We supply ready-to-fly models to a large toy and hobby retailer, which reopens our price every year.
We need a hobby FPV camera quadcopter of the 500 mm class for beginners.

1. Volume is 50,000 a year. Aim for 38 US dollars ex works with battery and camera, without the hand transmitter, and leave room for yearly price cuts.
2. It sends a forward 720p live picture to a phone.
3. It weighs no more than 400 g ready to fly.
4. Fully assembled, it fits a carton 550 x 550 x 170 mm inside. On the ground its belly clears short grass by 75 mm.
5. It uses the retailer's two-cell pack: 7.4 V, 1,000 mAh, 25C, 34 x 70 x 17 mm, 55 g, with a keyed XT30 plug. The buyer changes it without tools.
6. It hovers for 0.14 h (8.4 minutes) on one charge, at about 45 W.
7. Full thrust is at least 1.6 times its weight.
8. It holds position by satellite and heading by compass. Its own currents may turn the compass by 5 degrees at most, in a horizontal field of 20 microtesla.
9. It may be pushed against a wall with 5 N without the blades touching the wall or the aircraft. Protection in hard bumps is wanted too.
10. It survives a level drop of 0.3 m onto a hard floor. The buyer can replace whatever breaks first with hand tools.
11. If a rotor is blocked, all rotors stop within 0.5 s.
12. It flies outdoors in dry weather, 0 to 35 °C. The pilot can tell front from rear by day and see the aircraft at dusk.

## Design

**Lift from a small pack**

The pack fixes the energy: 7.4 V x 1 Ah = 7.4 Wh. If I use 85% of it, 45 W lasts 0.14 h. So hover power decides the rotors, and I size them for 0.46 kg, because I doubt that 400 g can be reached.

Each rotor then lifts 1.13 N. A disc 226 mm across needs at least 3.9 W for that in ideal air, and I allow about 6.1 W at the shaft: 18 mN m at 3,250 rpm. A 150 mm propeller would need half as much again, and the flight would last about six minutes. I therefore take 226 mm, with shafts on a square of 246 mm. That leaves 20 mm between blade tips and keeps the aircraft in the 500 mm class.

Brushless motors on the shafts would be simple mechanically, but each wants a three-phase controller. The price aim points to brushed can motors, each with one transistor. A 16 mm can gives 1.6 mN m/A and has 0.7 ohm. Driving the propeller directly, it would need 18 / 1.6 = 11 A in hover, more than its stall current of 7.4 / 0.7 = 10.6 A. So it needs a gear.

One spur stage of 10 to 68 teeth, module 0.4, gives 6.8 to 1 at 15.6 mm centres. At full throttle the rotor turns at 4,400 rpm and the motor at 29,900. The voltage adds up: 5.0 V of back EMF plus 3.4 A x 0.7 ohm = 7.4 V. That leaves nothing for the drop in pack, shunt and leads. The motor gives 3.4 x 1.6 x 6.8 = 37 mN m before gear losses, against the 35 mN m needed. Thrust rises with speed squared, (4,400 / 3,250)² = 1.8 times hover. In hover four motors take 4 x 1.9 A x 5.0 V = 38 W. Camera, lights and logic add about 3 W, and leads and switching the rest of the 45 W.

**One moulding holds the gear centres**

At module 0.4, a tenth of a millimetre in centre distance matters. If the shells held motor and shaft separately, their tolerances would add up. A single carrier in PA6-GF30 holds the motor's pilot and both bearing seats, and one mould core forms the motor's socket and the bore of the bearing tube. The motor sits beside the shaft, not under it, which saves height.

The shaft runs in two 3 x 6 x 2.5 mm ball bearings, 21.8 mm apart between centres. It is headed from stainless wire, with a hexagon collar that drives the propeller. It drops in from above, and the acetal gear is pressed on from below and makes it captive. Lift pulls the gear's nose against the lower inner ring. The propeller is clamped between collar and lock nut, so no nut force reaches the bearings. The pinion is nylon. So are the propellers, which have to bend in a crash.

**A body made of two shells**

Tube arms would need joints, motor mounts and separate covers. At 50,000 a year, two ABS shells with 1.1 mm walls pay for their moulds. They form closed arms and carry wires, lamps and drives. The arms stand at 51 degrees from the cross axis, so the hull can be longer than wide, about 140 x 81 mm, which suits the pack behind the camera.

Carton and grass together leave 95 mm for body and rotors. The pack lies flat on the belly under a moulded cage, and the flight board stands on the cage's roof. A camera slung below would use up ground clearance, so it looks out through a window in the chin.

All self-tapping screws are 2 mm, in four lengths. There are 82 of them. Snap fits would save labour, but they would make repairs and the closed arms less certain. This is the first place to look when the price is reopened.

**Walls, floors and fingers**

A full ring round each propeller would protect best, but mass is already short. I use an open nylon guard on the outer side only, with a rail about 3 mm thick. The outermost rail corners lie 14 mm beyond the blades, measured square to a flat wall. A soft place is the rail's free end, 33 mm beyond its last strut: 5 N bends that length alone by about 6 mm, and the struts' own give comes on top. The rail lies under the blades' plane. A hard bump can roll it up into them. Before release the struts must be made deeper to hold it down; how deep has to be worked out and tried in bumps, and it costs mass and hover time.

The legs are ABS channels with 1 mm walls, on a stance of about 200 x 190 mm. The drop brings 0.46 x 9.81 x 0.3 = 1.35 J. If the legs give 8 mm, each foot sees 2 x 1.35 / (4 x 0.008) = 84 N. I estimate 27 MPa in the shank, against about 40 for ABS. The 8 mm is assumed, and stiffer legs would see more force. A leg can break, so each comes off with two screws.

Each transistor stands on a 20 milliohm shunt, and the controller holds its motor to 4 A. A cold blocked motor reaches that at 4 x 0.7 / 7.4 = 38% duty, and a warm one at somewhat more. The model's rule waits for this limit, and would miss a block at less throttle. The controller must therefore compare each motor's current with what a cold blocked one draws at the same duty. At full throttle a free rotor takes 3.4 / 10.6 = 32% of that, and in hover less. A blocked one takes all of it, or 1 / 1.39 = 72% with a winding 100 K warmer. The rule is to switch off all four motors after 0.3 s above half.

**Heat, compass and wires**

In hover 1.9² x 0.7 = 2.5 W heats each winding, and brushes and friction add to it. Air passes the vented can through slots in the pod's cap, a gap in the motor's socket and vents in the gear cover.

The compass can't lie over the flight board, where I estimate 51 microtesla from the motor currents at full throttle. It goes under the canopy's nose, 41 mm ahead of the board's centre. There I expect 1.1, which turns the heading by atan(1.1 / 20) = 3 degrees.

One motor pair and one lamp pair run in each arm through notched ribs. The motor plugs carry 6.5 A and have the same pin-out at all corners. A lead in the wrong socket therefore keeps its direction but takes another corner's throttle, so each motor is run before the shell closes.

The battery leads lie in a loop over the cage. The mated XT30 comes out with the pack and is parted outside. The tail door swings 176 degrees on an upright hinge, and its barb lets go when two tabs are pinched. A skid on the door rides on the bay's floor, so that hinge play doesn't lower the barb.

**Assembly and service**

Bearings, motor, shaft and gear go into each carrier first. Lenses, lamps, switch, camera, cage, board and drives are then dropped into the lower shell from above. The upper shell carries no leads when it closes. Receiver, canopy, caps, covers, legs, guards and propellers follow from outside. Spinners unscrew by hand, and a 5.5 mm spanner frees a propeller. One or two pips on hub and pod show which hand belongs where.

**Check against the brief**

1. Price: not costed; that must be done against the 38 dollars before release. Brushed motors, plain transistors, moulded shells and one diameter of tapping screw serve it.
2. Picture: a bought 720p Wi-Fi module; the link is to be tested.
3. Mass: missed, at about 460 g by estimate. Motors and pack alone are 127 g. I see no cheap way to shed the 60 g, and the deeper guard struts will add to them: would you take the aircraft at that mass?
4. Size: met, 501 x 501 x 152 mm over guards and spinners, in 550 x 550 x 170. Belly clearance: met, 84.5 mm under the switch knob, against 75.
5. Pack: met, the bay gives 34.8 x 18 mm for its 34 x 17, foam takes up its length, and it changes by hand.
6. Hover: 8.4 minutes calculated at 460 g, which leaves nothing for the deeper struts. With them it will be missed: would a somewhat shorter flight do? The time is to be tested.
7. Thrust: 1.8 times the weight calculated with all 7.4 V at the motors, against 1.6. What the voltage drop leaves of it has to be worked out and tested.
8. Compass: 3 degrees estimated, to be tested. Position hold: to be tested.
9. Push of 5 N: not shown. The struts' give has to be calculated and, with the rail's 6 mm, held against the 14 mm, then tested. Hard bumps: missed.
10. Drop: to be tested, once the legs' true give is calculated. Legs, guards and propellers change with hand tools; the drops must show that these break first.
11. Blocked rotor: missed. The model's rule misses a block below 38% duty. The new one would cut the power after 0.3 s there too, but the free rotors have no brake and coast on beyond 0.5 s. Turning blades can hurt fingers, so before release each motor needs a brake, and the rule must act soon enough to stop all rotors within 0.5 s. The brakes add to the price. The stopping time is to be tested, and also that the rule notices a block at the lowest throttle, and that so quick a rule doesn't take a motor's run-up or a gust for a block, which would drop the aircraft. The model doesn't have the brakes, this quicker rule or the deeper guard struts yet.
12. Motor temperature at 35 °C: to be tested, as are thrust and hover time at 0 °C, where the pack gives less. Front and rear: orange propellers in front and dark ones behind, to be tried in flight by day. Headlights and a lamp under each arm serve dusk; their visibility is to be tested.

design.py (build123d, millimetres) builds the pieces and their assembly, and ends with product, the parts list, where each made piece names the folder of its shop programs. Its other words: bodies: what moves as one, the first standing still; joins: how the copies of a body hold; joints: a tree, each at 0 in the pose drawn; after: joints that move first; holds_by: the pair that keeps a setting, or hand, or load; stops: copies that meet at the end of a range; couples: gears, screws, belts and cables; cables: drawn only; order: each copy with the way it comes from, and how far; show: about six seconds of the product at work; comes_out: pulls right out; limbs: a latch, tab or flap that bends as part of its piece; yearly: how many are made in a year; spec: the ratings, loads, sizes and flows of such a product; drives: what moves each axis; tools: tool points with their payload; balances: it walks, flies, swims or balances; tolerances: datums, sizes and fits that matter, by piece. Part 1 of 3:

FILE: design.py
"""Toy camera quadcopter of the 500 mm class, with four geared brushed drives. The nose points to -y."""

import math
from functools import cache

from build123d import *


# Axes. A pod's own x points out along its arm, from the rotor shaft.
ROTOR_XY = 123
ARM_ANGLE = 51
CORNERS = {"front left": (1, -1), "rear left": (1, 1), "rear right": (-1, 1), "front right": (-1, -1)}
BLADE_ANGLES = (38, 141, 38, 141)

# Heights above the floor
BELLY = 86
LEG_TOP = 86.8
POD_BOTTOM = 98.5
SEAM = 110
POD_TOP = 116
DECK = 122.5
HUB_BOTTOM = 128.5

# Mouldings and their screws
WALL = 1.1
DRAFT = 0.6
SCREW_D, PILOT_D, CLEAR_D = 2, 1.6, 2.2
BOSS_D, WELL_D, COLUMN_D = 4.2, 4.3, 6.4
SPIGOT, SPIGOT_PLAY, SPIGOT_CONE, LEAD_IN = 0.7, 0.3, 30, 0.3
SEAT = 2  # from a joint face to the head of its screw

# Body. A wing is both arms of one side: y, inner and outer x at the seam, inner and outer top, inner and outer keel
WING_ROWS = [(0, 6, 54, 121.6, 121.6, 87.5, 87.5), (15, 8, 59, 121.6, 121.5, 87.5, 88), (30, 15, 69, 121.6, 120.9, 87.5, 89.3),
             (45, 30, 79, 121.3, 119.6, 88.2, 92.5), (60, 49, 88.5, 120.1, 118.1, 91, 95.8), (75, 66.5, 98.5, 118.3, 116.7, 95.3, 97.9),
             (90, 81.5, 110.5, 116.6, 115.6, 97.8, 98.9), (105, 94, 122.5, 115.4, 115.1, 99, 99.2), (120, 106.5, 134.5, 115, 115, 99.2, 99.2)]
HULL_PLAN = [(0.24, -0.968), (0.46, -0.895), (0.67, -0.77), (0.81, -0.58), (0.945, -0.22), (1, 0.2), (0.94, 0.62)]  # shares of half width and nose length
HULL_HALF, NOSE, TAIL, TAIL_SHARE = 40.7, 71.6, 68, 0.66
BILGE_Z, BILGE_NOSE, BILGE_HALF = 93, 64, 36
BELLY_NOSE, BELLY_HALF = 52, 29
BROW_Y, BROW_SLOPE = -52, 8  # ahead of here the canopy's rim dips toward the nose
FIN_ROWS = [(-100, 12.5, 11.5, 118, 119.8), (-86, 10.5, 2.4, 117.5, 126), (-72, 5.5, 2.5, 116.3, 119.5), (-56, 7.2, 2.4, 115, 120.6), (-38, 4, 2.3, 114, 115)]  # x, half widths and heights of base and ridge
FLUTE_Z, FLUTE_DEPTHS = 109, (-0.3, 0.25, 0.6, 0.65, 0.65)  # under the seam of each arm's flanks, from its point to the pod
POD_R, POD_EDGE, POD_TAPER = 22.5, 2.2, 2
LOBE_HALF, LOBE_END, LOBE_CORNER = 10.3, 31, 5
EYE = [(9, 116.3), (14, 114.9), (20, 114.2), (26, 114.9), (28.3, 117), (26, 119), (20, 118.4), (14, 117.3)]
WINDOW_W, WINDOW_H, CAMERA_Z = 16, 7, 105.3
WAIST_VENTS, WAIST_VENT_D, WAIST_VENT_Z = (-4.5, 0, 4.5), 2.6, 113.4
CANOPY_SCREWS, WAIST_SCREW = [(20, -53), (27, 54)], (46, 0)
HULL_SCREWS = [*CANOPY_SCREWS, WAIST_SCREW]
POD_SCREW_Y = 18.4
ARM_SCREW = (-51, 7)
RIB_T, RIB_XS, UPPER_RIB_X, NOTCH_HALF = 0.9, (-42, -97.5), -108, 4
DECK_WINDOW_W, DECK_WINDOWS = 42, [(-21.5, 4.5), (43, 16.5)]  # y and half length
POD_OPENING_D, COVER_LIP_H, COVER_LIP_ANGLE = 29, 1, 240
PIP_D, PIP_H, PIP_PITCH, POD_PIP_R, POD_PIP_ANGLE, HUB_PIP_R = 1.4, 0.3, 2.4, 18.7, 125, 4  # one pip marks a clockwise rotor, two the other hand
BELLY_VENTS, BELLY_VENT_YS = (22, 1.8), (14, 20, 26, 32, 38)

# Canopy: turned about an axis along y, below the deck
DOME_AXIS = 94.5
DOME = [(-77, 19), (-73, 26.5), (-62, 34.8), (-40, 42.9), (-12, 48.2), (15, 49.7), (40, 48), (58, 42), (68, 32), (72, 20)]
DOME_WALL, GROOVE, GROOVE_W, PANEL_DEPTH = 1.1, 0.3, 1.2, 0.9
SHIELD = [(4, 1), (13, -19), (19, -38), (16, -49), (9, -58.5), (0, -62)]
BACK_PANEL = [(8.5, 3), (21.5, -32), (24.5, -10), (25, 15), (22, 45), (14, 60)]
DOME_SLOT = ((12.5, -3), (22, 6))
CREST_WALL = 1.4
CREST_ROWS = [(-14, 1.3, 0.9, 141.8), (4, 3.6, 1, 150), (10, 4, 1, 149.5), (23, 3.6, 1, 142.4)]  # y, half widths of base and ridge, height
CANOPY_FOOT, CANOPY_PILOT = 119.5, 5.4  # its bosses stand in sockets of the deck

# Drive
MODULE, PINION_TEETH, GEAR_TEETH, SHIFT, BACKLASH = 0.4, 10, 68, 0.4, 0.1
CENTRES = MODULE * (PINION_TEETH + GEAR_TEETH) / 2
RATIO = GEAR_TEETH / PINION_TEETH
GEAR_FACE, GEAR_HUB_D, GEAR_HUB_DROP, GEAR_NOSE, GEAR_NOSE_D, GEAR_FLOOR = 3, 6, 3.7, 0.8, 4.6, 1
GEAR_WEB, GEAR_RIM_D, GEAR_WINDOW, GEAR_WINDOWS = 1.2, 23.4, (6, 10.8, 32), 6
PINION_FACE, PINION_FLOOR, PINION_ADDENDUM = 4.7, 0.8, 1.25  # the addendum in modules
MOTOR_D, MOTOR_LENGTH, MOTOR_SHAFT_D, MOTOR_SHAFT_LENGTH, MOTOR_KNURL_D, MOTOR_PILOT_D, MOTOR_SCREW_Y = 16, 23, 1.5, 5, 1.55, 6, 5
MOTOR_VENT_D, MOTOR_VENT, MOTOR_KEY_D, MOTOR_KEY_X = 2.4, (-4.2, 3), 1.5, 5.5
BEARING_BORE, BEARING_D, BEARING_W = 3, 6, 2.5  # MR63
SEAT_RIBS, SEAT_CRUSH, END_PLAY = 12, 0.09, 0.3
CARRIER_Z, TUBE_D, TUBE_BOTTOM, TUBE_TOP = 104, 8.4, 99, 123.3
SOCKET_D, SOCKET_BOTTOM, SOCKET_FLOOR, SOCKET_SILL, SOCKET_GAP = 18, 98.6, 1, 101, 12
CARRIER_SCREW_R, CARRIER_SCREW_ANGLES = 17.2, (0, 128, -128)
CARRIER_RING_D, CARRIER_RING_H, CARRIER_RIB, SPOKE_ANGLES = 26, 3, 1.3, (*CARRIER_SCREW_ANGLES, 64, -64, 180)
EAR_T, SPOKE_H = 2, 5.5
GEAR_Z = TUBE_BOTTOM - GEAR_NOSE - GEAR_FACE
MOTOR_Z = SOCKET_BOTTOM + SOCKET_FLOOR
PINION_Z = MOTOR_Z - MOTOR_SHAFT_LENGTH - PINION_FLOOR
PRESS, PRESS_BAND = 0.09, 0.07  # the bores of gear and pinion lie under their knurls' crests by the first, and by both at most
PILOT_PLAY, PILOT_BAND, SEAT_POSITION = 0.06, (-0.05, 0.03), 0.12  # the motor's pilot hole, and the bearing seats' place from it

# Propeller: radius, half chord, pitch angle, rise above the hub's underside, thickness
HUB_D, HUB_H = 14, 9
BLADE_ROWS = [(5, 4.6, 29, 4.4, 2.6), (17, 8.2, 25, 4.5, 2.1), (29, 12, 19.5, 4.6, 1.65), (41, 12.2, 18, 4.8, 1.45), (53, 11.3, 17, 5.1, 1.35),
              (65, 10.3, 16.3, 5.4, 1.25), (77, 9.3, 15.6, 5.7, 1.15), (89, 8.3, 15, 6, 1.05), (101, 7.3, 14.5, 6.3, 1), (113, 6.3, 14, 6.6, 0.95)]
BLADE_EDGE, BLADE_NOSE, CAMBER, TIP_CORNER = 0.8, 0.25, 0.035, 3.5
SPINNER_D, SPINNER_H, SPINNER_GAP = 13.5, 14.2, 0.3
HUB_TOP = HUB_BOTTOM + HUB_H

# Rotor shaft, and what holds the propeller on it
WIRE_D, FOOT_D, STEP_LENGTH, SHAFT_CHAMFER = 3.1, 2.7, 0.4, 0.3
LAND_D, LAND_H, COLLAR_AF, COLLAR_D, COLLAR_H = 4.4, 0.3, 5, 5.5, 2.8
THREAD_D, THREAD_PITCH, THREAD_LENGTH, TAP_DRILL, NUT_AF, NUT_H = 3, 0.5, 11, 2.5, 5.5, 4
BLANK_D = THREAD_D - 0.65 * THREAD_PITCH
NECK_D, NECK_SOCKET, HUB_WAIST, HUB_PLAY, NUT_SEAT_D, NUT_SEAT_H = 7.6, 2.5, 4, 0.12, 10.4, 0.5
SPINNER_BOSS_D, SPINNER_GRIP, SPINNER_TAP, SPINNER_DRILL = 5.4, 5, 5.8, 7
SPINNER_BOSS_Z = NUT_SEAT_H + NUT_H - SPINNER_GAP
SHAFT_Z = GEAR_Z - GEAR_HUB_DROP + GEAR_FLOOR
JOURNAL, SHOULDER = TUBE_BOTTOM - SHAFT_Z, TUBE_TOP + END_PLAY - SHAFT_Z  # these three from the shaft's foot
COLLAR_TOP = SHOULDER + LAND_H + COLLAR_H
SHAFT_LENGTH = HUB_TOP + NUT_SEAT_H + NUT_H + SPINNER_GRIP - SHAFT_Z

# Pod covers
CAP_R, CAP_H, CAP_LOBE_HALF, CAP_LOBE_END, CAP_SCREW_R, CAP_SCREW_ANGLE = 17, 9.3, 9.8, 28.8, 13, 65
COVER_WALL, CAP_COLLAR_D, CAP_COLLAR_H, CAP_HOLE_D = 1, 11.4, 2, 9
CAP_SLOT, CAP_SLOT_X, CAP_SLOTS, CAP_SLOT_PITCH = (2, 13), -19.8, 4, 3.3  # over the motor
CAP_VENT, CAP_VENT_ANGLES = (7.5, 13, 52), (0, 122, -122)  # inner and outer radius, angle
CONE_VENT, CONE_VENT_ANGLES = (6.3, 11.5, 36), (0, 58, -58, 116, -116)
LOBE_VENT, LOBE_VENT_ANGLES = (6, 11, 26), (85, -85, 125, -125)
COVER_PROFILE = [(17, 0), (15.7, -3.9), (8, -12)]
COVER_LOBE_HALF, COVER_LOBE_END, COVER_LOBE_H, COVER_SCREW_X = 9.6, 30.6, 11.5, -27.3

# Guard: x, y, height above the tongues' underside, width, depth
GUARD_Z, TONGUE_W, TONGUE_START, GUARD_SCREW = 105, 4.6, 7.4, (10, 16.3)
RAIL = [(63, 106, 14.5, 2.9, 3), (90.5, 88.5, 18.5, 3.2, 3.3), (126, 36.5, 21.5, 3.2, 3.5)]
INNER_STRUT = [(18, 15.3, 3.1, 2.9, 5.9), (38, 22.2, 4.7, 2.9, 5.5), (58, 29.2, 7.3, 2.8, 4.9), (77, 36, 10.6, 2.8, 4.3), (94, 42, 14, 2.8, 3.7), (126, 36.5, 21.4, 2.6, 2.9)]
OUTER_STRUT = [(15.2, 18.2, 3.1, 2.7, 5.7), (33, 27.1, 4.4, 2.8, 5.3), (51, 36, 6.7, 2.8, 4.8), (68, 44.5, 9.6, 2.8, 4.2), (85, 53, 13, 2.8, 3.7), (90.5, 88.5, 18.4, 2.5, 2.7)]
BALL_D, BAR_CHAMFER = 9.8, 0.7
GUARD_ROOT = [(19.8, 16), (17.4, 20.4), (14.2, 19.5)]  # where a tongue meets its struts

# Leg: height, x of the front and of the side flange, half width of the front, spread of the sides
FOOT_ROWS = [(0, -26, -45.5, 7.2, 0.2), (4, -26.5, -46, 7.1, 0.16), (8, -29.5, -47, 6.7, 0.13), (14, -37.5, -49.5, 5.4, 0.1)]
SHANK_ROWS = [FOOT_ROWS[-1], (26, -46.3, -57.5, 5.1, 0.09), (38, -53.3, -65.5, 5.1, 0.09), (50, -61.3, -75.5, 5.1, 0.09), (62, -70.5, -89, 5.1, 0.09), (74, -81, -106, 5.1, 0.09), (LEG_TOP, -94, -118, 5.1, 0.09)]
LEG_BACK = [(-47.7, -1), (-52, 14), (-60.5, 26), (-69, 38), (-80, 50), (-96.5, 62), (-121, 71.5)]
LEG_HEEL_X, LEG_HEEL_RIB, LEG_WALL, LEG_PLATE = -126, -46.8, 1, 1.2
LEG_STEP, LEG_STEP_TOP = 7, 2.2  # from the front to the raised panel of a side
LEG_SCREW_XS, LEG_PEG_X, LEG_PEG_D, LEG_PEG_H = (-103, -119), -111, 3, 2.4
LEG_BOSS_D, LEG_BOSS_H, LEG_RIB, LEG_PILOT, LEG_RIB_TOP = 5.2, 5.2, 1.2, 7.5, 99

# Arm light
LENS_X, LENS_LENGTH, LENS_W, LENS_Z, LENS_T, LENS_SCREW_PITCH = -73, 21, 7, 103, 1, 29
STRIP_W, STRIP_LENGTH, STRIP_T, STRIP_PAD_X, WIRE_PAD_Y = 8.4, 41, 1, -19.5, 1.8

# Battery bay, door and electrics
BATTERY = (34, 70, 17)
BATTERY_END, BAY_HALF, BATTERY_PLAY, RAIL_FLARE, PULL_TAB = 54, 18.4, 0.4, 12, (-8, 4, 12, 0.3)  # the tab: from x, to x, length, thickness
CAGE_Z, CAGE_H, CAGE_FRONT, CAGE_SCREWS = 92.2, 14, -21.7, [(23.5, -10), (23.5, 40)]
CAGE_WINDOW, CAGE_WINDOW_YS = (26, 13.5), (-9.5, 7, 23.5)
FOOT_T, CAGE_ARCH = 1, (-5, 35, 10.5)  # from y, to y, height
PAD_SIZE, PAD_Z, CAMERA_PAD_SIZE = (28, 10, 6), 97.7, (8.5, 9, 6)
DOOR_T, DOOR_LAP, DOOR_PLAY, DOOR_OPEN = 1.6, 1.4, 0.2, 176
HINGE_X, HINGE_Y, PIN_D, KNUCKLE_D, LUG_D, LUG_Z, LUG_HS = 21.2, 70, 2.6, 3.4, 5.2, 98.5, (5, 3)  # the lower lug's top, heights of both lugs
BUMPER, BUMPER_D, DOOR_VENT, DOOR_VENTS, DOOR_VENT_PITCH = (8, 96.1), 6.4, (-7.5, 94.5), 5, 3.6  # places as x and height
LATCH_XS, LATCH_T, LATCH_H, LATCH_DEPTH, LATCH_TAB, LATCH_BEND = (-15.5, -4.5), 1.1, 5, 13.5, 4.5, 8
BARB, BARB_RAMP, BARB_ROOM = 1.1, 23, 0.2
SKID_X, SKID_H, SKID_LAND, SKID_DEPTH, SKID_RAMP, SKID_PLAY = -16.6, 2.8, 4.4, 7.4, 30, 0.1  # land and depth from the door's outer face
BOARD_SIZE, BOARD_T, BOARD_Y, BOARD_Z, BOARD_SCREW = 50, 1, 4, 111.5, (16.5, 21.5)
BATTERY_PAD_X, BATTERY_PAD_Y, BATTERY_PAD_PITCH = 6, 21.5, 4.8
XT30_PITCH, XT30_Y, XT30_SIZE, XT30_CUP = 5, 60.3, (10.2, 20, 5.2), 2.4  # XT30U, mated
LEAD_D, GRIP_Y, GRIP_PITCH, GRIP_GAP = 1.8, 35, 2.8, 1.6
NANO_PITCH, NANO_DEPTH, NANO_PEG, NANO_REACH, NANO_WIRE_Z, MOTOR_SOCKET_Y = 2.5, 10.38, 7.18, 6.5, 2.4, 14  # Molex Nano-Fit, side entry
PICO_PITCH, PICO_DEPTH, PICO_REACH, PICO_WIRE_Z, LIGHT_SOCKET_Y, FRONT_SOCKET_X, GPS_SOCKET_X = 1.25, 4.45, 2, 1.75, 4.5, 7.5, -7  # Molex PicoBlade, side entry
SWITCH_Y, SWITCH_Z, SWITCH_SCREW_X, SWITCH_TRAVEL = -33, 91.6, 7.5, 3
CAMERA_Y, CAMERA_W, CAMERA_H, CAMERA_BOTTOM = -46, 26, 17, 93
NOSE_BOARD_Y, NOSE_BOARD_Z, NOSE_BOARD, NOSE_SCREW_X, NOSE_PAD_Y = -58, 113.2, (32, 9, 1), 7, 2.5
GPS_SIZE, GPS_Y, GPS_STOP = 22, -37, (16, 1.5)  # its compass lies ahead of the flight board, away from the motors' current; length and height of its stop
POST_D = 4
AERIAL, AERIAL_WAY = (-5.6, -17), -140
MOTOR_LEAD_WAY, LIGHT_LEAD_WAY = [(-110, 111.5), (-90, 109.5)], (-114, 108.6)  # x and height in an arm
TWIST_X, TWIST_Z, TWIST_GAP = -61, 109.2, 1.6  # where an anticlockwise motor's leads change sides, one over the other
POWER_LOOP, POWER_LOOP_R, PACK_LEAD, GPS_LOOP_Y = (-14, 53, 117), 7, (11.2, 101.2), 39  # the middle of the slack over the cage; x and height where the pack's leads leave it
VOLTS, MOTOR_AMPS, SHUNT_MILLIOHMS = 7.4, 4, 20  # the controller holds each motor to this current

COS, SIN = math.cos(math.radians(ARM_ANGLE)), math.sin(math.radians(ARM_ANGLE))
PODS = [Pos(sx * ROTOR_XY, sy * ROTOR_XY) * Rot(0, 0, math.degrees(math.atan2(sy * SIN, sx * COS))) for sx, sy in CORNERS.values()]
ROTORS = [Pos(sx * ROTOR_XY, sy * ROTOR_XY) * Rot(0, 0, angle) for (sx, sy), angle in zip(CORNERS.values(), BLADE_ANGLES)]
SIDE = PODS[:2]  # the shells are built on this side and mirrored
FLOOR = BELLY + WALL
BASE = (Align.CENTER, Align.CENTER, Align.MIN)
CUT = Mode.SUBTRACT
FLIP = Rot(180, 0, 0)


def tan(degrees):
    return math.tan(math.radians(degrees))


def polar(r, degrees):
    return r * math.cos(math.radians(degrees)), r * math.sin(math.radians(degrees))


def both(points):
    """Each point, left and right of the centre line."""
    return [(side * x, y) for x, y in points for side in (1, -1)]


def across(x, y):
    """A point on either side of an arm."""
    return [(x, y), (x, -y)]


def on_pods(points, pods=PODS):
    return [pod * Pos(x, y) for pod in pods for x, y in points]


def copies(places, *shapes):
    return [(place if isinstance(place, Location) else Pos(*place)) * shape for place in places for shape in shapes]


def peg(d, z0, z1, draft=DRAFT):
    """A round boss or core pin, d across at z0, that narrows toward z1."""
    h, plane = abs(z1 - z0), Plane((0, 0, z0), x_dir=(1, 0, 0), z_dir=(0, 0, z1 - z0))
    return Solid.make_cone(d / 2, d / 2 - h * tan(draft), h, plane) if draft else Solid.make_cylinder(d / 2, h, plane)


def pilot(mouth, end):
    """The blind hole of a tapping screw."""
    return peg(PILOT_D + abs(end - mouth) * tan(DRAFT), mouth, end)


def spigot(face, way, play=0):
    """The cone on a boss that draws two mouldings into line; with play, its socket."""
    return peg(BOSS_D + play, face, face + way * SPIGOT, SPIGOT_CONE)


def pips(count, r, z0, z1):
    """The mark of a rotor's hand, on +x."""
    return copies([(r, (k - (count - 1) / 2) * PIP_PITCH) for k in range(count)], peg(PIP_D, z0, z1, 20))


def hexagon(across_flats, z0, z1, draft=0):
    """It has this size at z0, and narrows toward z1."""
    with BuildPart() as piece:
        with BuildSketch(Plane((0, 0, z0), x_dir=(1, 0, 0), z_dir=(0, 0, z1 - z0))):
            RegularPolygon(across_flats / 2, 6, major_radius=False)
        extrude(amount=abs(z1 - z0), taper=draft)
    return piece.solid()


def tablet(x0, x1, half, corner, z0, z1, draft=DRAFT):
    """A rib or pocket along x with round corners; it has these sizes at z0, and narrows toward z1."""
    if draft < 0:
        e = abs(z1 - z0) * tan(-draft)
        return tablet(x0 - e, x1 + e, half + e, corner and corner + e, z1, z0, -draft)
    with BuildPart() as piece:
        with BuildSketch(Plane((0, 0, z0), x_dir=(1, 0, 0), z_dir=(0, 0, z1 - z0))):
            with Locations(((x0 + x1) / 2, 0)):
                RectangleRounded(x1 - x0, 2 * half, corner) if corner else Rectangle(x1 - x0, 2 * half)
        extrude(amount=abs(z1 - z0), taper=draft)
    return piece.solid()


def slab(x0, x1, y0, y1, z0, z1, draft=DRAFT):
    """The same with square corners."""
    return Pos(0, (y0 + y1) / 2) * tablet(x0, x1, (y1 - y0) / 2, 0, z0, z1, draft)


def prism(points, z0, z1):
    return Solid.extrude(Face(Wire.make_polygon([(x, y, z0) for x, y in points])), (0, 0, z1 - z0))


def turned(points, angle=360):
    """A part of a turn is centred on +x."""
    solid = Solid.revolve(Face(Wire.make_polygon([(r, 0, z) for r, z in points])), angle, Axis.Z)
    return solid if angle == 360 else solid.rotate(Axis.Z, -angle / 2)


def sector(r0, r1, angle, z0, z1):
    """A window between two radii, centred on +x."""
    return turned([(r0, z0), (r1, z0), (r1, z1), (r0, z1)], angle)


def mirrored(half):
    return half + [(-x, y) for x, y in half[::-1] if x]


def grown(outline, by):
    """A closed outline with each side moved outward."""
    corners = [Vector(point) for point in outline]
    pairs = list(zip(corners, corners[1:] + corners[:1]))
    turn = math.copysign(1, sum(a.cross(b).Z for a, b in pairs))
    normals = [(b - a).cross(Vector(0, 0, turn)).normalized() for a, b in pairs]
    return [tuple(corner + (m + n) * by / (1 + m.dot(n)))[:2] for corner, m, n in zip(corners, normals[-1:] + normals, normals)]


# The body's skin. With an inset, each of these gives the room inside a wall of that thickness.

def upper_flank(top, inset):
    """Skirt, ledge and round shoulder of an arm, as (distance in from the seam, height)."""
    h = top - SEAM
    knee = (0.06 * h + inset, SEAM + h / 2 - 0.5 * inset)
    lines = [(inset - 0.12, SEAM - 1), knee] + ([] if inset else [(knee[0] + 0.3, knee[1] + 0.1)])
    return lines, (0.2 * h + 0.3 + 0.7 * inset, top - 0.15 * h - 0.8 * inset), (0.5 * h + 0.3 + 0.2 * inset, top - inset)


def lower_flank(keel, inset):
    """Sloping side and round bilge of an arm."""
    h = SEAM - keel
    lines = [(inset - 0.17, SEAM + 1), (0.17 * (h - 2) + 0.95 * inset, keel + 2 + 0.4 * inset)]
    return lines, (0.17 * h + 0.35 + 0.65 * inset, keel + 0.6 + 0.8 * inset), (0.17 * h + 1.8 + 0.2 * inset, keel + inset)


WING = [(-row[0], *row[1:]) for row in WING_ROWS[:0:-1]] + WING_ROWS


def on_flank(k, column, profile):
    """Places (distance in from the seam, height) in row k of a wing, on its inner (1) or outer (2) flank."""
    row, before, after = WING[k], WING[max(k - 1, 0)], WING[min(k + 1, len(WING) - 1)]
    skew = (3 - 2 * column) * math.hypot(1, (after[column] - before[column]) / (after[0] - before[0]))
    return [Vector(row[column] + skew * d, row[0], z) for d, z in profile]


def wing(upper, inset):
    sections = []
    for k, row in enumerate(WING):
        edges, ends = [], []
        for column in (1, 2):
            lines, middle, brow = upper_flank(row[column + 2], inset) if upper else lower_flank(row[column + 4], inset)
            *lines, middle, brow = on_flank(k, column, (*lines, middle, brow))
            edges += [*(Edge.make_line(a, b) for a, b in zip(lines, lines[1:])), Edge.make_three_point_arc(lines[-1], middle, brow)]
            ends.append((lines[0], brow))
        sections.append(Wire(edges + [Edge.make_line(a, b) for a, b in zip(*ends)]))
    return Solid.make_loft(sections)


def flutes(inset):
    """The spear-shaped hollow in each flank of an arm: a ledge under the seam, from which it runs out downward."""
    top, tools = SEAM + 2 if inset else FLUTE_Z, []
    for column in (1, 2):
        first = len(WING) - len(FLUTE_DEPTHS) + 1 - column
        profiles = [[(-3, top), *((depth + inset + (FLUTE_Z - z) * tan(1.5), z) for z in (top, POD_BOTTOM)), (-3, POD_BOTTOM)] for depth in FLUTE_DEPTHS]
        tools.append(Solid.make_loft([Wire.make_polygon(on_flank(k, column, profile)) for k, profile in enumerate(profiles, first)]))
    return tools + [tool.mirror(Plane.XZ) for tool in tools]


def hull(levels):
    """Egg-shaped outlines (height, nose, half width, tail), joined by straight walls."""
    rings = []
    for z, nose, half, tail in levels:
        points = mirrored([(TAIL_SHARE * half, tail), *((half * a, nose * b) for a, b in HULL_PLAN[::-1]), (0, -nose)])
        points = [Vector(x, y, z) for x, y in points]
        rings.append(Wire([Edge.make_spline(points), Edge.make_line(points[-1], points[0])]))
    return Solid.make_loft(rings, ruled=True)


def under_rim(drop=0):
    """All that lies below the canopy's rim."""
    z = DECK - drop
    side = [(100, 0), (100, z), (BROW_Y, z), (-100, z - (100 + BROW_Y) * tan(BROW_SLOPE)), (-100, 0)]
    return Solid.extrude(Face(Wire.make_polygon([(-80, y, z) for y, z in side])), (160, 0, 0))


def upper_hull(inset):
    return hull([(z, NOSE - e, HULL_HALF - e, TAIL - e) for z in (SEAM - 2, DECK + 1) for e in [inset + (z - SEAM) * tan(1.5)]])


def lower_hull(inset):
    over = 2
    nose_slope, side_slope = (NOSE - BILGE_NOSE) / (SEAM - BILGE_Z), (HULL_HALF - BILGE_HALF) / (SEAM - BILGE_Z)
    levels = [(BELLY + inset, BELLY_NOSE - 0.4 * inset, BELLY_HALF - 0.55 * inset), (BILGE_Z + 0.5 * inset, BILGE_NOSE - 0.9 * inset, BILGE_HALF - 0.95 * inset),
              (SEAM + over, NOSE + nose_slope * over - 1.1 * inset, HULL_HALF + side_slope * over - 1.05 * inset)]
    return hull([(z, nose, half, TAIL - inset - (SEAM - z) * tan(1)) for z, nose, half in levels])


def arm_fin(inset):
    rings = []
    for x, base, ridge, z0, z1 in FIN_ROWS:
        base, ridge, z0, z1 = base - 1.3 * inset, ridge - 0.7 * inset, z0 - 1.6 * inset, z1 - 1.2 * inset
        rings.append(Wire.make_polygon([(x, -base, z0), (x, base, z0), (x, ridge, z1), (x, -ridge, z1)]))
    return Solid.make_loft(rings, ruled=True)


def pod(upper, inset):
    """The drum of a pod, and its lobe round the motor."""
    start = SEAM + (-1.5 if upper else 1.5)
    end = POD_TOP - inset if upper else POD_BOTTOM + inset
    grow = 1.5 * tan(POD_TAPER) - inset
    with BuildPart() as drum:
        add(peg(2 * (POD_R + grow), start, end, POD_TAPER))
        fillet(drum.edges().filter_by(GeomType.CIRCLE).sort_by(Axis.Z)[-1 if upper else 0], (POD_EDGE if upper else 1.4) - inset)
    return drum.solid(), tablet(-LOBE_END - grow, 0, LOBE_HALF + grow, LOBE_CORNER + grow, start, end, POD_TAPER)


@cache
def upper_body(inset=0):
    """The hull with the arms of the side +x."""
    drum, lobe = pod(True, inset)
    with BuildPart() as body:
        add(upper_hull(inset))
        add(under_rim(inset), mode=Mode.INTERSECT)
        add(wing(True, inset))
        add(copies(SIDE, drum, arm_fin(inset)))
        add(copies(SIDE, lobe))
    return body.part


@cache
def lower_body(inset=0):
    drum, lobe = pod(False, inset)
    pad = tablet(LEG_HEEL_X - 0.5 + inset, SHANK_ROWS[-1][1] + 0.5 - inset, 9.6 - inset, 4 - inset, LEG_TOP + inset, 95 + inset, -3)  # for the leg
    with BuildPart() as body:
        add(wing(False, inset))
        add(flutes(inset), mode=CUT)
        add(lower_hull(inset))
        add(copies(SIDE, drum, pad))
        add(copies(SIDE, lobe))
    return body.part


def eye_tool(play=0):
    """The outline of one eye, straight through the nose along y."""
    points = []
    for before, (x, z), after in zip(EYE[-1:] + EYE, EYE, EYE[1:] + EYE):
        along = (Vector(after) - Vector(before)).normalized()
        points.append(Vector(x - play * along.Y, -50, z + play * along.X))
    return Solid.extrude(Face(Wire([Edge.make_spline(points, periodic=True)])), (0, -30, 0))


def window_tool(grow=0):
    with BuildSketch(Plane.XZ.offset(62)) as window:
        with Locations((0, CAMERA_Z)):
            SlotOverall(WINDOW_W + 2 * grow, WINDOW_H + 2 * grow)
    return Solid.extrude(window.sketch.face(), (0, -18, 0))


def waist_vents():
    return [Solid.make_cylinder(WAIST_VENT_D / 2, 8, Plane((51, y, WAIST_VENT_Z), z_dir=(1, 0, 0))) for y in WAIST_VENTS]


def pod_opening():
    """Lets the bearing tube, the motor, its leads and its cooling air through the top of a pod; two tabs carry the cap's bosses."""
    z0, z1 = POD_TOP - WALL - 0.1, POD_TOP + 1
    tab = tablet(CAP_SCREW_R - COLUMN_D / 2, POD_R, COLUMN_D / 2, 3, z0 - 1, z1 + 1, 0)
    return peg(POD_OPENING_D, z0, z1, 0) + tablet(1.2 - CAP_LOBE_END, 0, MOTOR_D / 2 + 0.7, 4, z0, z1, 0) - [Rot(0, 0, side * CAP_SCREW_ANGLE) * tab for side in (1, -1)]


def door_opening():
    return slab(-BAY_HALF, BAY_HALF, TAIL - 2, TAIL + 3, FLOOR, SEAM + 1, -DRAFT)


def door_lug(face, end):
    """An eye on the tail for one of the door's pins."""
    lug = tablet(TAIL - WALL - HINGE_Y - LUG_D, LUG_D / 2, LUG_D / 2, LUG_D / 2 - 0.1, face, end) & slab(TAIL - WALL / 2 - HINGE_Y, LUG_D, -LUG_D, LUG_D, BELLY, DECK, 0)
    return Pos(HINGE_X, HINGE_Y) * Rot(0, 0, 90) * (lug - peg(PIN_D + DOOR_PLAY, BELLY, DECK, 0))


def guard_notch():
    x, y = GUARD_SCREW
    return [slab(TONGUE_START - 0.2, POD_R + 1, side * y - TONGUE_W / 2 - 0.15, side * y + TONGUE_W / 2 + 0.15, GUARD_Z, SEAM + 1, -DRAFT) for side in (1, -1)]


def arm_pocket(side, grow, z0, z1):
    """The recess in an arm's side in which a screw head sits."""
    shape = tablet(-WELL_D / 2 - grow, 12, WELL_D / 2 + grow, WELL_D / 2 + grow - 0.2, z0, z1, -DRAFT)
    return Pos(ARM_SCREW[0], side * ARM_SCREW[1]) * Rot(0, 0, side * 90) * shape


ROUND_COLUMNS = HULL_SCREWS + on_pods(across(0, POD_SCREW_Y), SIDE)
OUTER_COLUMNS = on_pods(across(0, POD_SCREW_Y) + across(*ARM_SCREW), SIDE)
COLUMNS = HULL_SCREWS + OUTER_COLUMNS
SHELL_SCREWS = both([WAIST_SCREW]) + on_pods(across(0, POD_SCREW_Y) + across(*ARM_SCREW))
CAP_SCREWS = across(*polar(CAP_SCREW_R, CAP_SCREW_ANGLE))
CARRIER_SCREWS = [polar(CARRIER_SCREW_R, angle) for angle in CARRIER_SCREW_ANGLES]
LENS_SCREWS = [(LENS_X + side * LENS_SCREW_PITCH / 2, 0) for side in (1, -1)]
LEG_SCREWS = [(x, 0) for x in LEG_SCREW_XS]
BOARD_SCREWS = both([(BOARD_SCREW[0], side * BOARD_SCREW[1]) for side in (1, -1)])
NOSE_SCREWS = both([(NOSE_SCREW_X, NOSE_BOARD_Y)])
SWITCH_SCREWS = both([(SWITCH_SCREW_X, SWITCH_Y)])


def canopy_socket(grow=0):
    return peg(BOSS_D + 0.2 + grow, CANOPY_FOOT, DECK + 1, -5)


def make_upper_shell():
    cap_bosses = on_pods(CAP_SCREWS, SIDE)
    with BuildPart() as room:
        add(upper_body(WALL))
        # bosses
        add(copies(COLUMNS, peg(BOSS_D, SEAM - 3, DECK, -DRAFT)) + copies(cap_bosses, peg(BOSS_D, SEAM + 0.5, POD_TOP, -DRAFT))
            + copies(CANOPY_SCREWS, peg(COLUMN_D, CANOPY_FOOT - WALL, DECK, -5)), mode=CUT)
        # ribs across the arms, webs from the bosses to the wall, and a finger that holds the camera down
        rib = slab(-RIB_T / 2, RIB_T / 2, -24, 24, POD_TOP, DECK, -DRAFT)
        web = slab(-1, 1, -1.5, 1.5, SEAM + 0.3, DECK, -DRAFT)
        finger = slab(-RIB_T / 2, RIB_T / 2, -3, 3, CAMERA_BOTTOM + CAMERA_H + 0.25, DECK, -DRAFT)
        add(copies(on_pods([(UPPER_RIB_X, 0)], SIDE), rib) + copies(on_pods(across(ARM_SCREW[0], ARM_SCREW[1] + 2.5) + across(0, POD_SCREW_Y + 2.5), SIDE), web)
            + copies([(CAMERA_W / 2 - 4, CAMERA_Y)], finger), mode=CUT)
    with BuildPart() as shell:
        add(upper_body())
        split(bisect_by=Plane.XY.offset(SEAM))
        add(room.part, mode=CUT)
        split(bisect_by=Plane.YZ)
        # spigots and sockets that locate the lower shell, the pod caps and the canopy, and their screw holes
        add(copies(COLUMNS, spigot(SEAM, -1)) + copies(cap_bosses, spigot(POD_TOP, 1)))
        add(copies([WAIST_SCREW], pilot(SEAM - 1, SEAM + 9.5)) + copies(OUTER_COLUMNS, pilot(SEAM - 1, SEAM + 4.7)) + copies(cap_bosses, pilot(POD_TOP + 1, SEAM + 1.3))
            + copies(CANOPY_SCREWS, canopy_socket() + peg(CLEAR_D, CANOPY_FOOT, SEAM - 1, -0.5)), mode=CUT)
        # openings for the drives, the eye and the vents in the waist
        add(copies(SIDE, pod_opening()) + [eye_opening(), *waist_vents()], mode=CUT)
        mirror(about=Plane.YZ)
        # the hand of each rotor, and the door's upper lug
        for k, place in enumerate(PODS):
            add(copies([place * Rot(0, 0, POD_PIP_ANGLE)], *pips(1 + k % 2, POD_PIP_R, POD_TOP, POD_TOP + PIP_H)))
        add(door_lug(SEAM, SEAM + LUG_HS[1]))
        # a rib that stops the satellite receiver and squares its compass to the nose
        front = GPS_Y - GPS_SIZE / 2
        add(slab(-GPS_STOP[0] / 2, GPS_STOP[0] / 2, front - WALL, front, DECK - 0.5, DECK + GPS_STOP[1]))
        # the sprue's post, a flow leader under it, and windows for air and for reaching the plugs
        add([peg(POST_D, DECK - 0.5, FIN_ROWS[1][4]), Solid.make_cone(16, 2, 1, Plane((0, 0, DECK - WALL), z_dir=(0, 0, -1)))])
        for y, half in DECK_WINDOWS:
            add(Pos(0, y) * tablet(-DECK_WINDOW_W / 2, DECK_WINDOW_W / 2, half, 4, DECK - 2, DECK + 1, 0), mode=CUT)
    return shell.part


def eye_opening():
    """Ends just inside the wall."""
    return max((eye_tool() - upper_hull(WALL + 0.4)).solids(), key=lambda solid: solid.volume)


def lower_bosses():
    # places, the top of each boss, and both ends of its pilot hole
    return [(on_pods(CARRIER_SCREWS, SIDE), CARRIER_Z, CARRIER_Z + 1, CARRIER_Z - 4.5), (on_pods([(COVER_SCREW_X, 0)], SIDE), CARRIER_Z, POD_BOTTOM - 1, POD_BOTTOM + 4.6),
            *((on_pods([screw], SIDE), LENS_Z, LENS_Z + 1, LENS_Z - depth) for screw, depth in zip(LENS_SCREWS, (4.8, 9))),
            (on_pods(LEG_SCREWS, SIDE), LEG_TOP + LEG_PILOT + 1, LEG_TOP - 1, LEG_TOP + LEG_PILOT), (NOSE_SCREWS[:1], NOSE_BOARD_Z, NOSE_BOARD_Z + 1, NOSE_BOARD_Z - 5.6),
            (CAGE_SCREWS, CAGE_Z, CAGE_Z + 1, CAGE_Z - 4.8), (SWITCH_SCREWS[:1], SWITCH_Z, SWITCH_Z + 1, SWITCH_Z - 4.8)]


def nose_post_core(grow=0):
    """Hollows a post of the nose board from below."""
    return Pos(*NOSE_SCREWS[0]) * peg(2 + grow, NOSE_BOARD_Z - 6.6, BELLY - 1, -DRAFT)


def over_lug():
    """The room in which the door's knuckle turns, and the raised strip of the tail behind it."""
    return (slab(BAY_HALF, HINGE_X + LUG_D / 2 + 0.4, TAIL - WALL / 2, HINGE_Y + LUG_D, LUG_Z, SEAM + 1, 0),
            slab(BAY_HALF - 1, HINGE_X + LUG_D / 2, TAIL - WALL + 0.1, TAIL + 0.15, LUG_Z, SEAM))


def battery_rail():
    """Guides the battery along its whole way in, from a flared mouth that is high enough to brace the door's lug."""
    guide = [(BATTERY[0] / 2 + BATTERY_PLAY, y) for y in (CAGE_FRONT, TAIL - RAIL_FLARE)] + [(BAY_HALF + 0.4, TAIL)]
    with BuildPart() as rail:
        with BuildSketch(Plane.XY.offset(BELLY)):
            Polygon(*[(x + WALL + 0.1, y) for x, y in guide], *guide[::-1], align=None)
        extrude(amount=LUG_Z + 1 - BELLY, taper=DRAFT)
        add(slab(0, HULL_HALF, CAGE_FRONT - 1, TAIL - RAIL_FLARE + 1, CAGE_Z, SEAM, -30), mode=CUT)
    return rail.solid()


def make_lower_shell():
    seat, guard_bosses = SEAM - SEAT, on_pods(across(*GUARD_SCREW), SIDE)
    with BuildPart() as room:
        add(lower_body(WALL))
        # screw columns and bosses
        add(copies(ROUND_COLUMNS, peg(COLUMN_D, SEAM + 3, BELLY, -DRAFT)) + copies(SIDE, *(arm_pocket(side, 1.05, SEAM + 3, BELLY) for side in (1, -1)))
            + copies(guard_bosses, peg(5.2, GUARD_Z, BELLY, -DRAFT)) + [boss for places, top, *_ in lower_bosses() for boss in copies(places, peg(BOSS_D, top, BELLY, -DRAFT))], mode=CUT)
        # ribs with a notch for the leads, ribs that tie each leg's bosses to the walls, the battery's rail with its flared mouth, and the camera's slot
        rib = slab(-RIB_T / 2, RIB_T / 2, -21, 21, SEAM - 1, BELLY, -DRAFT) - slab(-2, 2, -NOTCH_HALF, NOTCH_HALF, CARRIER_Z + 1, SEAM, -5)
        front, rear = LEG_SCREW_XS
        leg_ribs = [slab(front, RIB_XS[1], -RIB_T / 2, RIB_T / 2, LEG_TOP + LEG_PILOT, BELLY, -DRAFT), slab(rear - RIB_T / 2, rear + RIB_T / 2, -21, 21, LEG_RIB_TOP, BELLY, -DRAFT)]
        post = slab(CAMERA_W / 2 - 2, CAMERA_W / 2 + 1.3, CAMERA_Y - 1.8, CAMERA_Y + 1.8, CAMERA_BOTTOM + CAMERA_H / 2, BELLY, -DRAFT)
        post -= slab(0, CAMERA_W / 2 + 0.15, CAMERA_Y - 0.75, CAMERA_Y + 0.75, CAMERA_BOTTOM, SEAM, -DRAFT)
        add(copies(on_pods([(x, 0) for x in RIB_XS], SIDE), rib) + copies(SIDE, *leg_ribs) + [battery_rail(), post], mode=CUT)
    with BuildPart() as shell:
        add(lower_body())
        split(bisect_by=Plane.XY.offset(SEAM), keep=Keep.BOTTOM)
        add(room.part, mode=CUT)
        split(bisect_by=Plane.YZ)
        # the nose board's post above the seam, and the lip and spigot that locate each gear cover
        lip = turned([(POD_OPENING_D / 2, POD_BOTTOM), (POD_OPENING_D / 2 + 1.25, POD_BOTTOM), (POD_OPENING_D / 2 + 0.9, POD_BOTTOM - COVER_LIP_H), (POD_OPENING_D / 2, POD_BOTTOM - COVER_LIP_H)], COVER_LIP_ANGLE)
        add(copies(NOSE_SCREWS[:1], peg(BOSS_D, NOSE_BOARD_Z, SEAM, -DRAFT)) + copies(SIDE, lip, Pos(COVER_SCREW_X, 0) * spigot(POD_BOTTOM, -1)))
        # wells and pockets for the screws from below
        add(copies(ROUND_COLUMNS, peg(WELL_D, seat, BELLY - 1, -DRAFT)) + copies(SIDE, *(arm_pocket(side, 0, seat, BELLY) for side in (1, -1))), mode=CUT)
        # screw holes, pilot holes and the socket of each leg's peg
        add(copies(COLUMNS, spigot(SEAM, -1, SPIGOT_PLAY) + peg(CLEAR_D, seat - 1, SEAM, 0)) + [nose_post_core()]
            + [hole for places, _, z0, z1 in lower_bosses() for hole in copies(places, pilot(z0, z1))]
            + copies(guard_bosses, peg(CLEAR_D, GUARD_Z + 1, POD_BOTTOM - 1, -DRAFT))
            + copies(on_pods([(LEG_PEG_X, 0)], SIDE), peg(LEG_PEG_D + 0.2, LEG_TOP - 1, LEG_TOP + 2, 0)), mode=CUT)
        # notches for the guards, and the camera's window; openings for drives, lenses, switch and air
        switch_slot = slab(-SWITCH_TRAVEL / 2 - 1.8, SWITCH_TRAVEL / 2 + 1.8, SWITCH_Y - 1.8, SWITCH_Y + 1.8, BELLY - 1, FLOOR + 1, 0)
        vent = tablet(-BELLY_VENTS[0] / 2, BELLY_VENTS[0] / 2, BELLY_VENTS[1] / 2, 0.7, BELLY - 1, FLOOR + 1, 0)
        add(copies(SIDE, *guard_notch(), floor_opening(), lens_opening()) + [window_tool(), switch_slot] + copies([(0, y) for y in BELLY_VENT_YS], vent), mode=CUT)
        mirror(about=Plane.YZ)
        # the door's lower lug and its opening
        add([door_lug(LUG_Z, LUG_Z - LUG_HS[0]), over_lug()[1]])
        add(door_opening(), mode=CUT)
    return shell.part


def floor_opening():
    """Lets the gear and the motor's socket through the floor of a pod."""
    z0, z1 = POD_BOTTOM - 1, POD_BOTTOM + WALL + 0.6
    return peg(POD_OPENING_D, z0, z1, 0) + peg(SOCKET_D + 0.3, z0, z1, 0).moved(Pos(-CENTRES, 0))


def lens_opening():
    return tablet(LENS_X - LENS_LENGTH / 2 - 0.1, LENS_X + LENS_LENGTH / 2 + 0.1, LENS_W / 2 + 0.1, 2.1, BELLY, LENS_Z, 0)


def dome(inset=0):
    """The canopy's egg, with its seam underneath."""
    points = []
    for k, (y, r) in enumerate(DOME):
        before, after = DOME[max(k - 1, 0)], DOME[min(k + 1, len(DOME) - 1)]
        along = Vector(0, after[0] - before[0], before[1] - after[1]).normalized()
        points.append(Vector(0, y, DOME_AXIS - r) + Vector(0, -along.Z, along.Y) * inset)
    first, last = points[0], points[-1]
    corners = [last, Vector(0, last.Y, DOME_AXIS), Vector(0, first.Y, DOME_AXIS), first]
    outline = Wire([Edge.make_spline(points), *(Edge.make_line(a, b) for a, b in zip(corners, corners[1:]))])
    return Solid.revolve(Face(outline), 360, Axis((0, 0, DOME_AXIS), (0, 1, 0)))


def panel_tool(half, grow=0):
    """A panel of the canopy in plan: it runs from the crest to two corners, and is round beyond them."""
    points = grown(mirrored(half), grow)
    with BuildSketch(Plane.XY.offset(DECK + 2)) as panel:
        with BuildLine():
            if half is SHIELD:
                ThreePointArc(points[:3])
                Spline(points[2:-2])
                ThreePointArc(points[-3:])
                Line(points[-1], points[0])
            else:
                Spline(points[1:-1])
                Polyline(points[-2], points[-1], points[0], points[1])
        make_face()
    return Solid.extrude(panel.sketch.face(), (0, 0, 30))


def crest(inset=0):
    rings = [Wire.make_polygon([(-base + inset, y, 139), (base - inset, y, 139), (ridge - inset / 2, y, z - 2 * inset), (inset / 2 - ridge, y, z - 2 * inset)])
             for y, base, ridge, z in CREST_ROWS[bool(inset):len(CREST_ROWS) - bool(inset)]]
    return Solid.make_loft(rings, ruled=True)


def dome_slots():
    (x0, y0), (x1, y1) = DOME_SLOT
    slot = tablet(0, math.hypot(x1 - x0, y1 - y0), 0.9, 0.7, DECK + 8, 150, 0)
    slot = Pos(x0, y0) * Rot(0, 0, math.degrees(math.atan2(y1 - y0, x1 - x0))) * slot
    return [slot, slot.mirror(Plane.YZ)]


def make_canopy():
    with BuildPart() as room:
        add(dome(DOME_WALL))
        add(panel_tool(BACK_PANEL, 1.2) - dome(DOME_WALL + PANEL_DEPTH), mode=CUT)
        add(crest(CREST_WALL))
        with Locations(*both(CANOPY_SCREWS)):
            add(peg(BOSS_D, CANOPY_FOOT, 145, -DRAFT), mode=CUT)
    with BuildPart() as canopy:
        add(dome())
        add(under_rim(), mode=CUT)
        add(panel_tool(BACK_PANEL) - dome(PANEL_DEPTH), mode=CUT)
        add(panel_tool(SHIELD, GROOVE_W) - panel_tool(SHIELD) - dome(GROOVE), mode=CUT)
        add(crest())
        add(room.part, mode=CUT)
        add(dome_slots(), mode=CUT)
        with Locations(*both(CANOPY_SCREWS)):
            add(peg(BOSS_D, CANOPY_FOOT, DECK + 0.5, -DRAFT))
            add(pilot(CANOPY_FOOT, CANOPY_FOOT + CANOPY_PILOT), mode=CUT)
    return canopy.part


def make_headlight_lens():
    inside = upper_hull(WALL + 1.25)
    eye = (eye_tool(0.1) & upper_hull(-0.3)) - upper_hull(WALL + 0.5)
    with BuildPart() as lens:
        add(slab(-EYE[4][0] - 0.8, EYE[4][0] + 0.8, -80, -50, EYE[2][1] - 1.4, EYE[4][1], 0))  # flange
        add(upper_hull(WALL + 0.05), mode=Mode.INTERSECT)
        add(inside, mode=CUT)
        add([eye, eye.mirror(Plane.YZ)])
    return lens.part


def make_camera_window():
    with BuildPart() as window:
        add(window_tool(-0.1) & lower_hull(-0.2))
        add(window_tool(1) & lower_hull(WALL + 0.05))  # flange
        add(lower_hull(WALL + 1.05), mode=CUT)
    return window.part


def cap_body(inset=0):
    top = CAP_H - inset
    with BuildPart() as body:
        add(peg(2 * (CAP_R - inset), -inset, top, 1.5))
        add(tablet(-CAP_LOBE_END + inset, 0, CAP_LOBE_HALF - inset, 4.5 - inset, -inset, top, 1.5))
        if not inset:
            chamfer(body.faces().sort_by(Axis.Z)[-1].edges(), 0.6)
    return body.part


def make_pod_cap():
    """Stands on z = 0, round the rotor shaft."""
    with BuildPart() as room:
        add(cap_body(COVER_WALL))
        with Locations(*CAP_SCREWS):
            add(peg(COLUMN_D, -2, CAP_H, -DRAFT), mode=CUT)
    with BuildPart() as cap:
        add(cap_body())
        add(peg(CAP_COLLAR_D, CAP_H - 0.8, CAP_H + CAP_COLLAR_H, 5))
        add(room.part, mode=CUT)
        add(peg(CAP_HOLE_D, CAP_H - 2, CAP_H + CAP_COLLAR_H + 1, 0), mode=CUT)
        with Locations(*[Rot(0, 0, angle) for angle in CAP_VENT_ANGLES]):
            add(sector(*CAP_VENT, CAP_H - 2, CAP_H + 1), mode=CUT)
        with Locations((CAP_SLOT_X, 0)):
            with GridLocations(CAP_SLOT_PITCH, 1, CAP_SLOTS, 1):
                add(tablet(-CAP_SLOT[0] / 2, CAP_SLOT[0] / 2, CAP_SLOT[1] / 2, 0.9, CAP_H - 2, CAP_H + 1, 0), mode=CUT)
        with Locations(*CAP_SCREWS):
            add(peg(WELL_D, SEAT, CAP_H + 1, -DRAFT) + peg(CLEAR_D, 0, SEAT + 1, 0) + spigot(0, 1, SPIGOT_PLAY), mode=CUT)
    return cap.part

def cover_body(inset=0):
    (r0, z0), (r1, z1), (r2, z2) = COVER_PROFILE
    with BuildPart() as body:
        add(turned([(0, inset), (r0 - 0.7 * inset, inset), (r1 - 0.95 * inset, z1 + 0.5 * inset), (r2 - 0.45 * inset, z2 + inset), (0, z2 + inset)]))
        add(tablet(-COVER_LOBE_END + inset, -9.5 - inset, COVER_LOBE_HALF - inset, COVER_LOBE_HALF - 0.4 - inset, inset, inset - COVER_LOBE_H, 2))
    return body.part


def cover_vents():
    cone = [Rot(0, 0, angle) * sector(*CONE_VENT, -13, -5) for angle in CONE_VENT_ANGLES]
    lobe = [Pos(COVER_LOBE_HALF - COVER_LOBE_END, 0) * Rot(0, 0, angle) * sector(*LOBE_VENT, -13, -6.5) for angle in LOBE_VENT_ANGLES]
    return cone + lobe


def make_gear_cover():
    """Hangs from z = 0, round the rotor shaft."""
    x, y = GUARD_SCREW
    with BuildPart() as room:
        add(cover_body(COVER_WALL))
        with Locations((COVER_SCREW_X, 0)):
            add(peg(COLUMN_D, 2, -13, -DRAFT), mode=CUT)
    with BuildPart() as cover:
        add(cover_body())
        for side in (1, -1):
            add(Rot(0, 0, side * math.degrees(math.atan2(y, x))) * tablet(13, math.hypot(x, y) + 2.4, 2.6, 2.4, 0, -WALL, 2))  # ears
        add(room.part, mode=CUT)
        add(cover_vents(), mode=CUT)
        with Locations((COVER_SCREW_X, 0)):
            add([peg(WELL_D - 0.2, -SEAT, -13, -DRAFT), spigot(0, -1, SPIGOT_PLAY)], mode=CUT)
        with Locations((COVER_SCREW_X, 0), *across(x, y)):
            add(peg(CLEAR_D, 1, -SEAT - 0.5, 0), mode=CUT)
    return cover.part


def socket_gap():
    """Bares the motor's inboard side to the air."""
    return slab(-CENTRES - SOCKET_D / 2 - 1, -CENTRES - MOTOR_D / 4, -SOCKET_GAP / 2, SOCKET_GAP / 2, SOCKET_SILL - CARRIER_Z, CARRIER_RING_H + 1, -3)


def make_carrier():
    # bearing tube and motor socket on a spoked ring, whose ears lie on z = 0
    low, high = TUBE_BOTTOM - CARRIER_Z, TUBE_TOP - CARRIER_Z
    floor, rim = SOCKET_BOTTOM - CARRIER_Z, CARRIER_RING_H
    spoke = slab(TUBE_D / 2 - 0.8, CARRIER_RING_D / 2 - 0.7, -CARRIER_RIB / 2, CARRIER_RIB / 2, 0, SPOKE_H + 1)
    spoke = spoke.split(Plane((TUBE_D / 2, 0, SPOKE_H), z_dir=(-tan(21), 0, -1)))
    with BuildPart() as carrier:
        add([peg(TUBE_D + 0.4, 0, high), peg(TUBE_D + 0.4, 0, low)])
        add(peg(CARRIER_RING_D, 0, CARRIER_RING_H) - peg(CARRIER_RING_D - 2 * CARRIER_RIB - 0.2, -1, CARRIER_RING_H + 1, -DRAFT))
        for angle in CARRIER_SCREW_ANGLES:
            add(Rot(0, 0, angle) * tablet(CARRIER_RING_D / 2 - 1, CARRIER_SCREW_R + 2.5, 2.6, 2.3, 0, EAR_T))
        for angle in SPOKE_ANGLES:
            add(Rot(0, 0, angle) * spoke)
        with Locations((-CENTRES, 0)):
            add([peg(SOCKET_D + 0.2, 0, rim), peg(SOCKET_D + 0.2, 0, floor, 1)])
            seat = floor + SOCKET_FLOOR
            add(peg(MOTOR_D + 0.2, seat, SPOKE_H + 1, -0.5) + peg(MOTOR_D + 0.2, rim - 0.6, SPOKE_H + 1, -30), mode=CUT)
            add(peg(MOTOR_PILOT_D + PILOT_PLAY, floor - 1, 0, 0) + peg(MOTOR_PILOT_D + 2 * LEAD_IN, seat, seat - LEAD_IN, 45), mode=CUT)
            add(copies(across(0, MOTOR_SCREW_Y), peg(1.8, floor - 1, 0, 0)) + copies(across(*MOTOR_VENT), peg(MOTOR_VENT_D, floor - 1, 0, 0)), mode=CUT)
            add(copies([(MOTOR_KEY_X, 0)], peg(MOTOR_KEY_D - 0.1, seat, seat + 0.8, 15)))  # clocks the motor to its screws
        add(socket_gap(), mode=CUT)
        add(peg(5.1, low, high, -0.5), mode=CUT)
        for z, way in ((low, 1), (high, -1)):
            ribs = copies([polar((BEARING_D - SEAT_CRUSH) / 2 + 0.5, (k + 0.5) * 360 / SEAT_RIBS) for k in range(SEAT_RIBS)], peg(1, z, z + way * BEARING_W, 0))
            add(peg(BEARING_D + 0.04, z, z + way * BEARING_W, 0) - ribs, mode=CUT)  # seat of an MR63, with crush ribs
            add(peg(BEARING_D + 0.6, z, z + way * 0.4, 45), mode=CUT)
        with Locations(*CARRIER_SCREWS):
            add(peg(CLEAR_D, -1, EAR_T + 1, 0), mode=CUT)
    return carrier.part


def gear_outline(teeth, shift, addendum):
    """Involute teeth of 20 degrees, the first on +x."""
    pitch, pressure = MODULE * teeth / 2, math.radians(20)
    base, tip, root = pitch * math.cos(pressure), pitch + MODULE * addendum, pitch - MODULE * (1.25 - shift)
    involute = lambda a: math.tan(a) - a
    thick = MODULE * (math.pi / 2 + 2 * shift * math.tan(pressure)) - BACKLASH / 2
    half = lambda r: math.degrees(thick / (2 * pitch) + involute(pressure) - involute(math.acos(min(base / r, 1))))
    start, edges = max(base, root), []
    for k in range(teeth):
        at = lambda r, side, step=0: Vector(polar(r, (k + step) * 360 / teeth + side * half(r)))
        edges += [Edge.make_three_point_arc(*(at(r, side) for r in (start, (start + tip) / 2, tip))) for side in (1, -1)]
        edges += [Edge.make_line(at(tip, -1), at(tip, 1)), Edge.make_line(at(root, 1), at(root, -1, 1))]
        if root < base:
            edges += [Edge.make_line(at(root, side), at(base, side)) for side in (1, -1)]
    return Face(Wire(edges))


def make_main_gear():
    # toothed rim on a web with windows, and a blind hub that is pressed on the shaft's knurl down to its floor; its nose takes the lift to the lower bearing's inner ring
    recess = (GEAR_FACE - GEAR_WEB) / 2
    with BuildPart() as gear:
        extrude(gear_outline(GEAR_TEETH, -SHIFT, 1 - SHIFT), GEAR_FACE, dir=(0, 0, 1))
        for z, way in ((0, 1), (GEAR_FACE, -1)):
            add(peg(GEAR_RIM_D, z, z + way * recess, 5), mode=CUT)
        add([peg(GEAR_HUB_D, GEAR_FACE / 2, -GEAR_HUB_DROP, 1), peg(GEAR_HUB_D, GEAR_FACE / 2, GEAR_FACE, 1), peg(GEAR_NOSE_D, GEAR_FACE, GEAR_FACE + GEAR_NOSE, 5)])
        with PolarLocations(0, GEAR_WINDOWS):
            add(sector(*GEAR_WINDOW, 0, GEAR_FACE), mode=CUT)
        add(peg(FOOT_D - PRESS, GEAR_FLOOR - GEAR_HUB_DROP, GEAR_FACE + 1, 0) + peg(WIRE_D + 0.1, GEAR_FACE + GEAR_NOSE, GEAR_FACE, 25), mode=CUT)
    return gear.part


def make_pinion():
    # pressed on the knurl of the motor's shaft, down to its floor
    with BuildPart() as pinion:
        extrude(gear_outline(PINION_TEETH, SHIFT, PINION_ADDENDUM), PINION_FACE, dir=(0, 0, 1))
        add(peg(MOTOR_KNURL_D - PRESS, PINION_FLOOR, PINION_FACE, 0) + peg(MOTOR_SHAFT_D + 0.4, PINION_FACE, PINION_FACE - 0.3, 45), mode=CUT)
    return pinion.part


def shaft_outline(journal_d, collar, thread):
    """Radius and height from the foot to the tip, with these places for the collar and from the thread's blank on."""
    foot, journal, pilot_r, c, blank_z = FOOT_D / 2, journal_d / 2, WIRE_D / 2, SHAFT_CHAMFER, SHAFT_LENGTH - THREAD_LENGTH - THREAD_PITCH
    return [(0, 0), (foot - c / 2, 0), (foot, c), (foot, JOURNAL - STEP_LENGTH), (journal, JOURNAL), (journal, SHOULDER), *collar,
            (pilot_r, blank_z - STEP_LENGTH), (BLANK_D / 2, blank_z), *thread, (0, SHAFT_LENGTH)]


COLLAR = [(LAND_D / 2, SHOULDER), (LAND_D / 2, SHOULDER + LAND_H), (COLLAR_D / 2 - 0.2, SHOULDER + LAND_H), (COLLAR_D / 2, SHOULDER + LAND_H + 0.2),
          (COLLAR_D / 2, COLLAR_TOP - SHAFT_CHAMFER), (COLLAR_D / 2 - SHAFT_CHAMFER, COLLAR_TOP), (WIRE_D / 2 + 0.15, COLLAR_TOP), (WIRE_D / 2, COLLAR_TOP + 0.15)]


def make_rotor_shaft():
    # a knurled foot that passes through the two MR63 bearings, their journal, a land over the upper inner ring,
    # a hexagon collar that carries and drives the propeller, the propeller's pilot, and an M3 thread for nut and spinner
    t, start, c = THREAD_D / 2, SHAFT_LENGTH - THREAD_LENGTH, SHAFT_CHAMFER
    with BuildPart() as shaft:
        add(turned(shaft_outline(BEARING_BORE, COLLAR, [(BLANK_D / 2, start), (t, start), (t, SHAFT_LENGTH - c), (t - c, SHAFT_LENGTH)])))
        add(hexagon(COLLAR_AF, 0, SHAFT_LENGTH), mode=Mode.INTERSECT)
    return shaft.part


def blade_section(row, hand):
    """Leading edge, middle and trailing edge on the camber line. The left hand (-1) turns clockwise seen from above."""
    r, half, pitch, rise, _ = row
    return [Vector(r, hand * k * half, rise + k * half * tan(pitch) + (0 if k else 2 * half * CAMBER)) for k in (1, 0, -1)]


def blade(hand):
    sections = []
    for row in BLADE_ROWS:
        lead, middle, trail = blade_section(row, hand)
        nose = Vector(0, hand * BLADE_NOSE, 0)
        faces = [[p + Vector(0, 0, side * t / 2) for p, t in ((lead - nose, BLADE_EDGE), (middle, row[4]), (trail + nose, BLADE_EDGE))] for side in (1, -1)]
        noses = [Edge.make_three_point_arc(faces[0][k], point, faces[1][k]) for k, point in ((0, lead), (2, trail))]
        sections.append(Wire([*(Edge.make_spline(face, parameters=[0, 1, 2]) for face in faces), *noses]))
    return Solid.make_loft(sections)
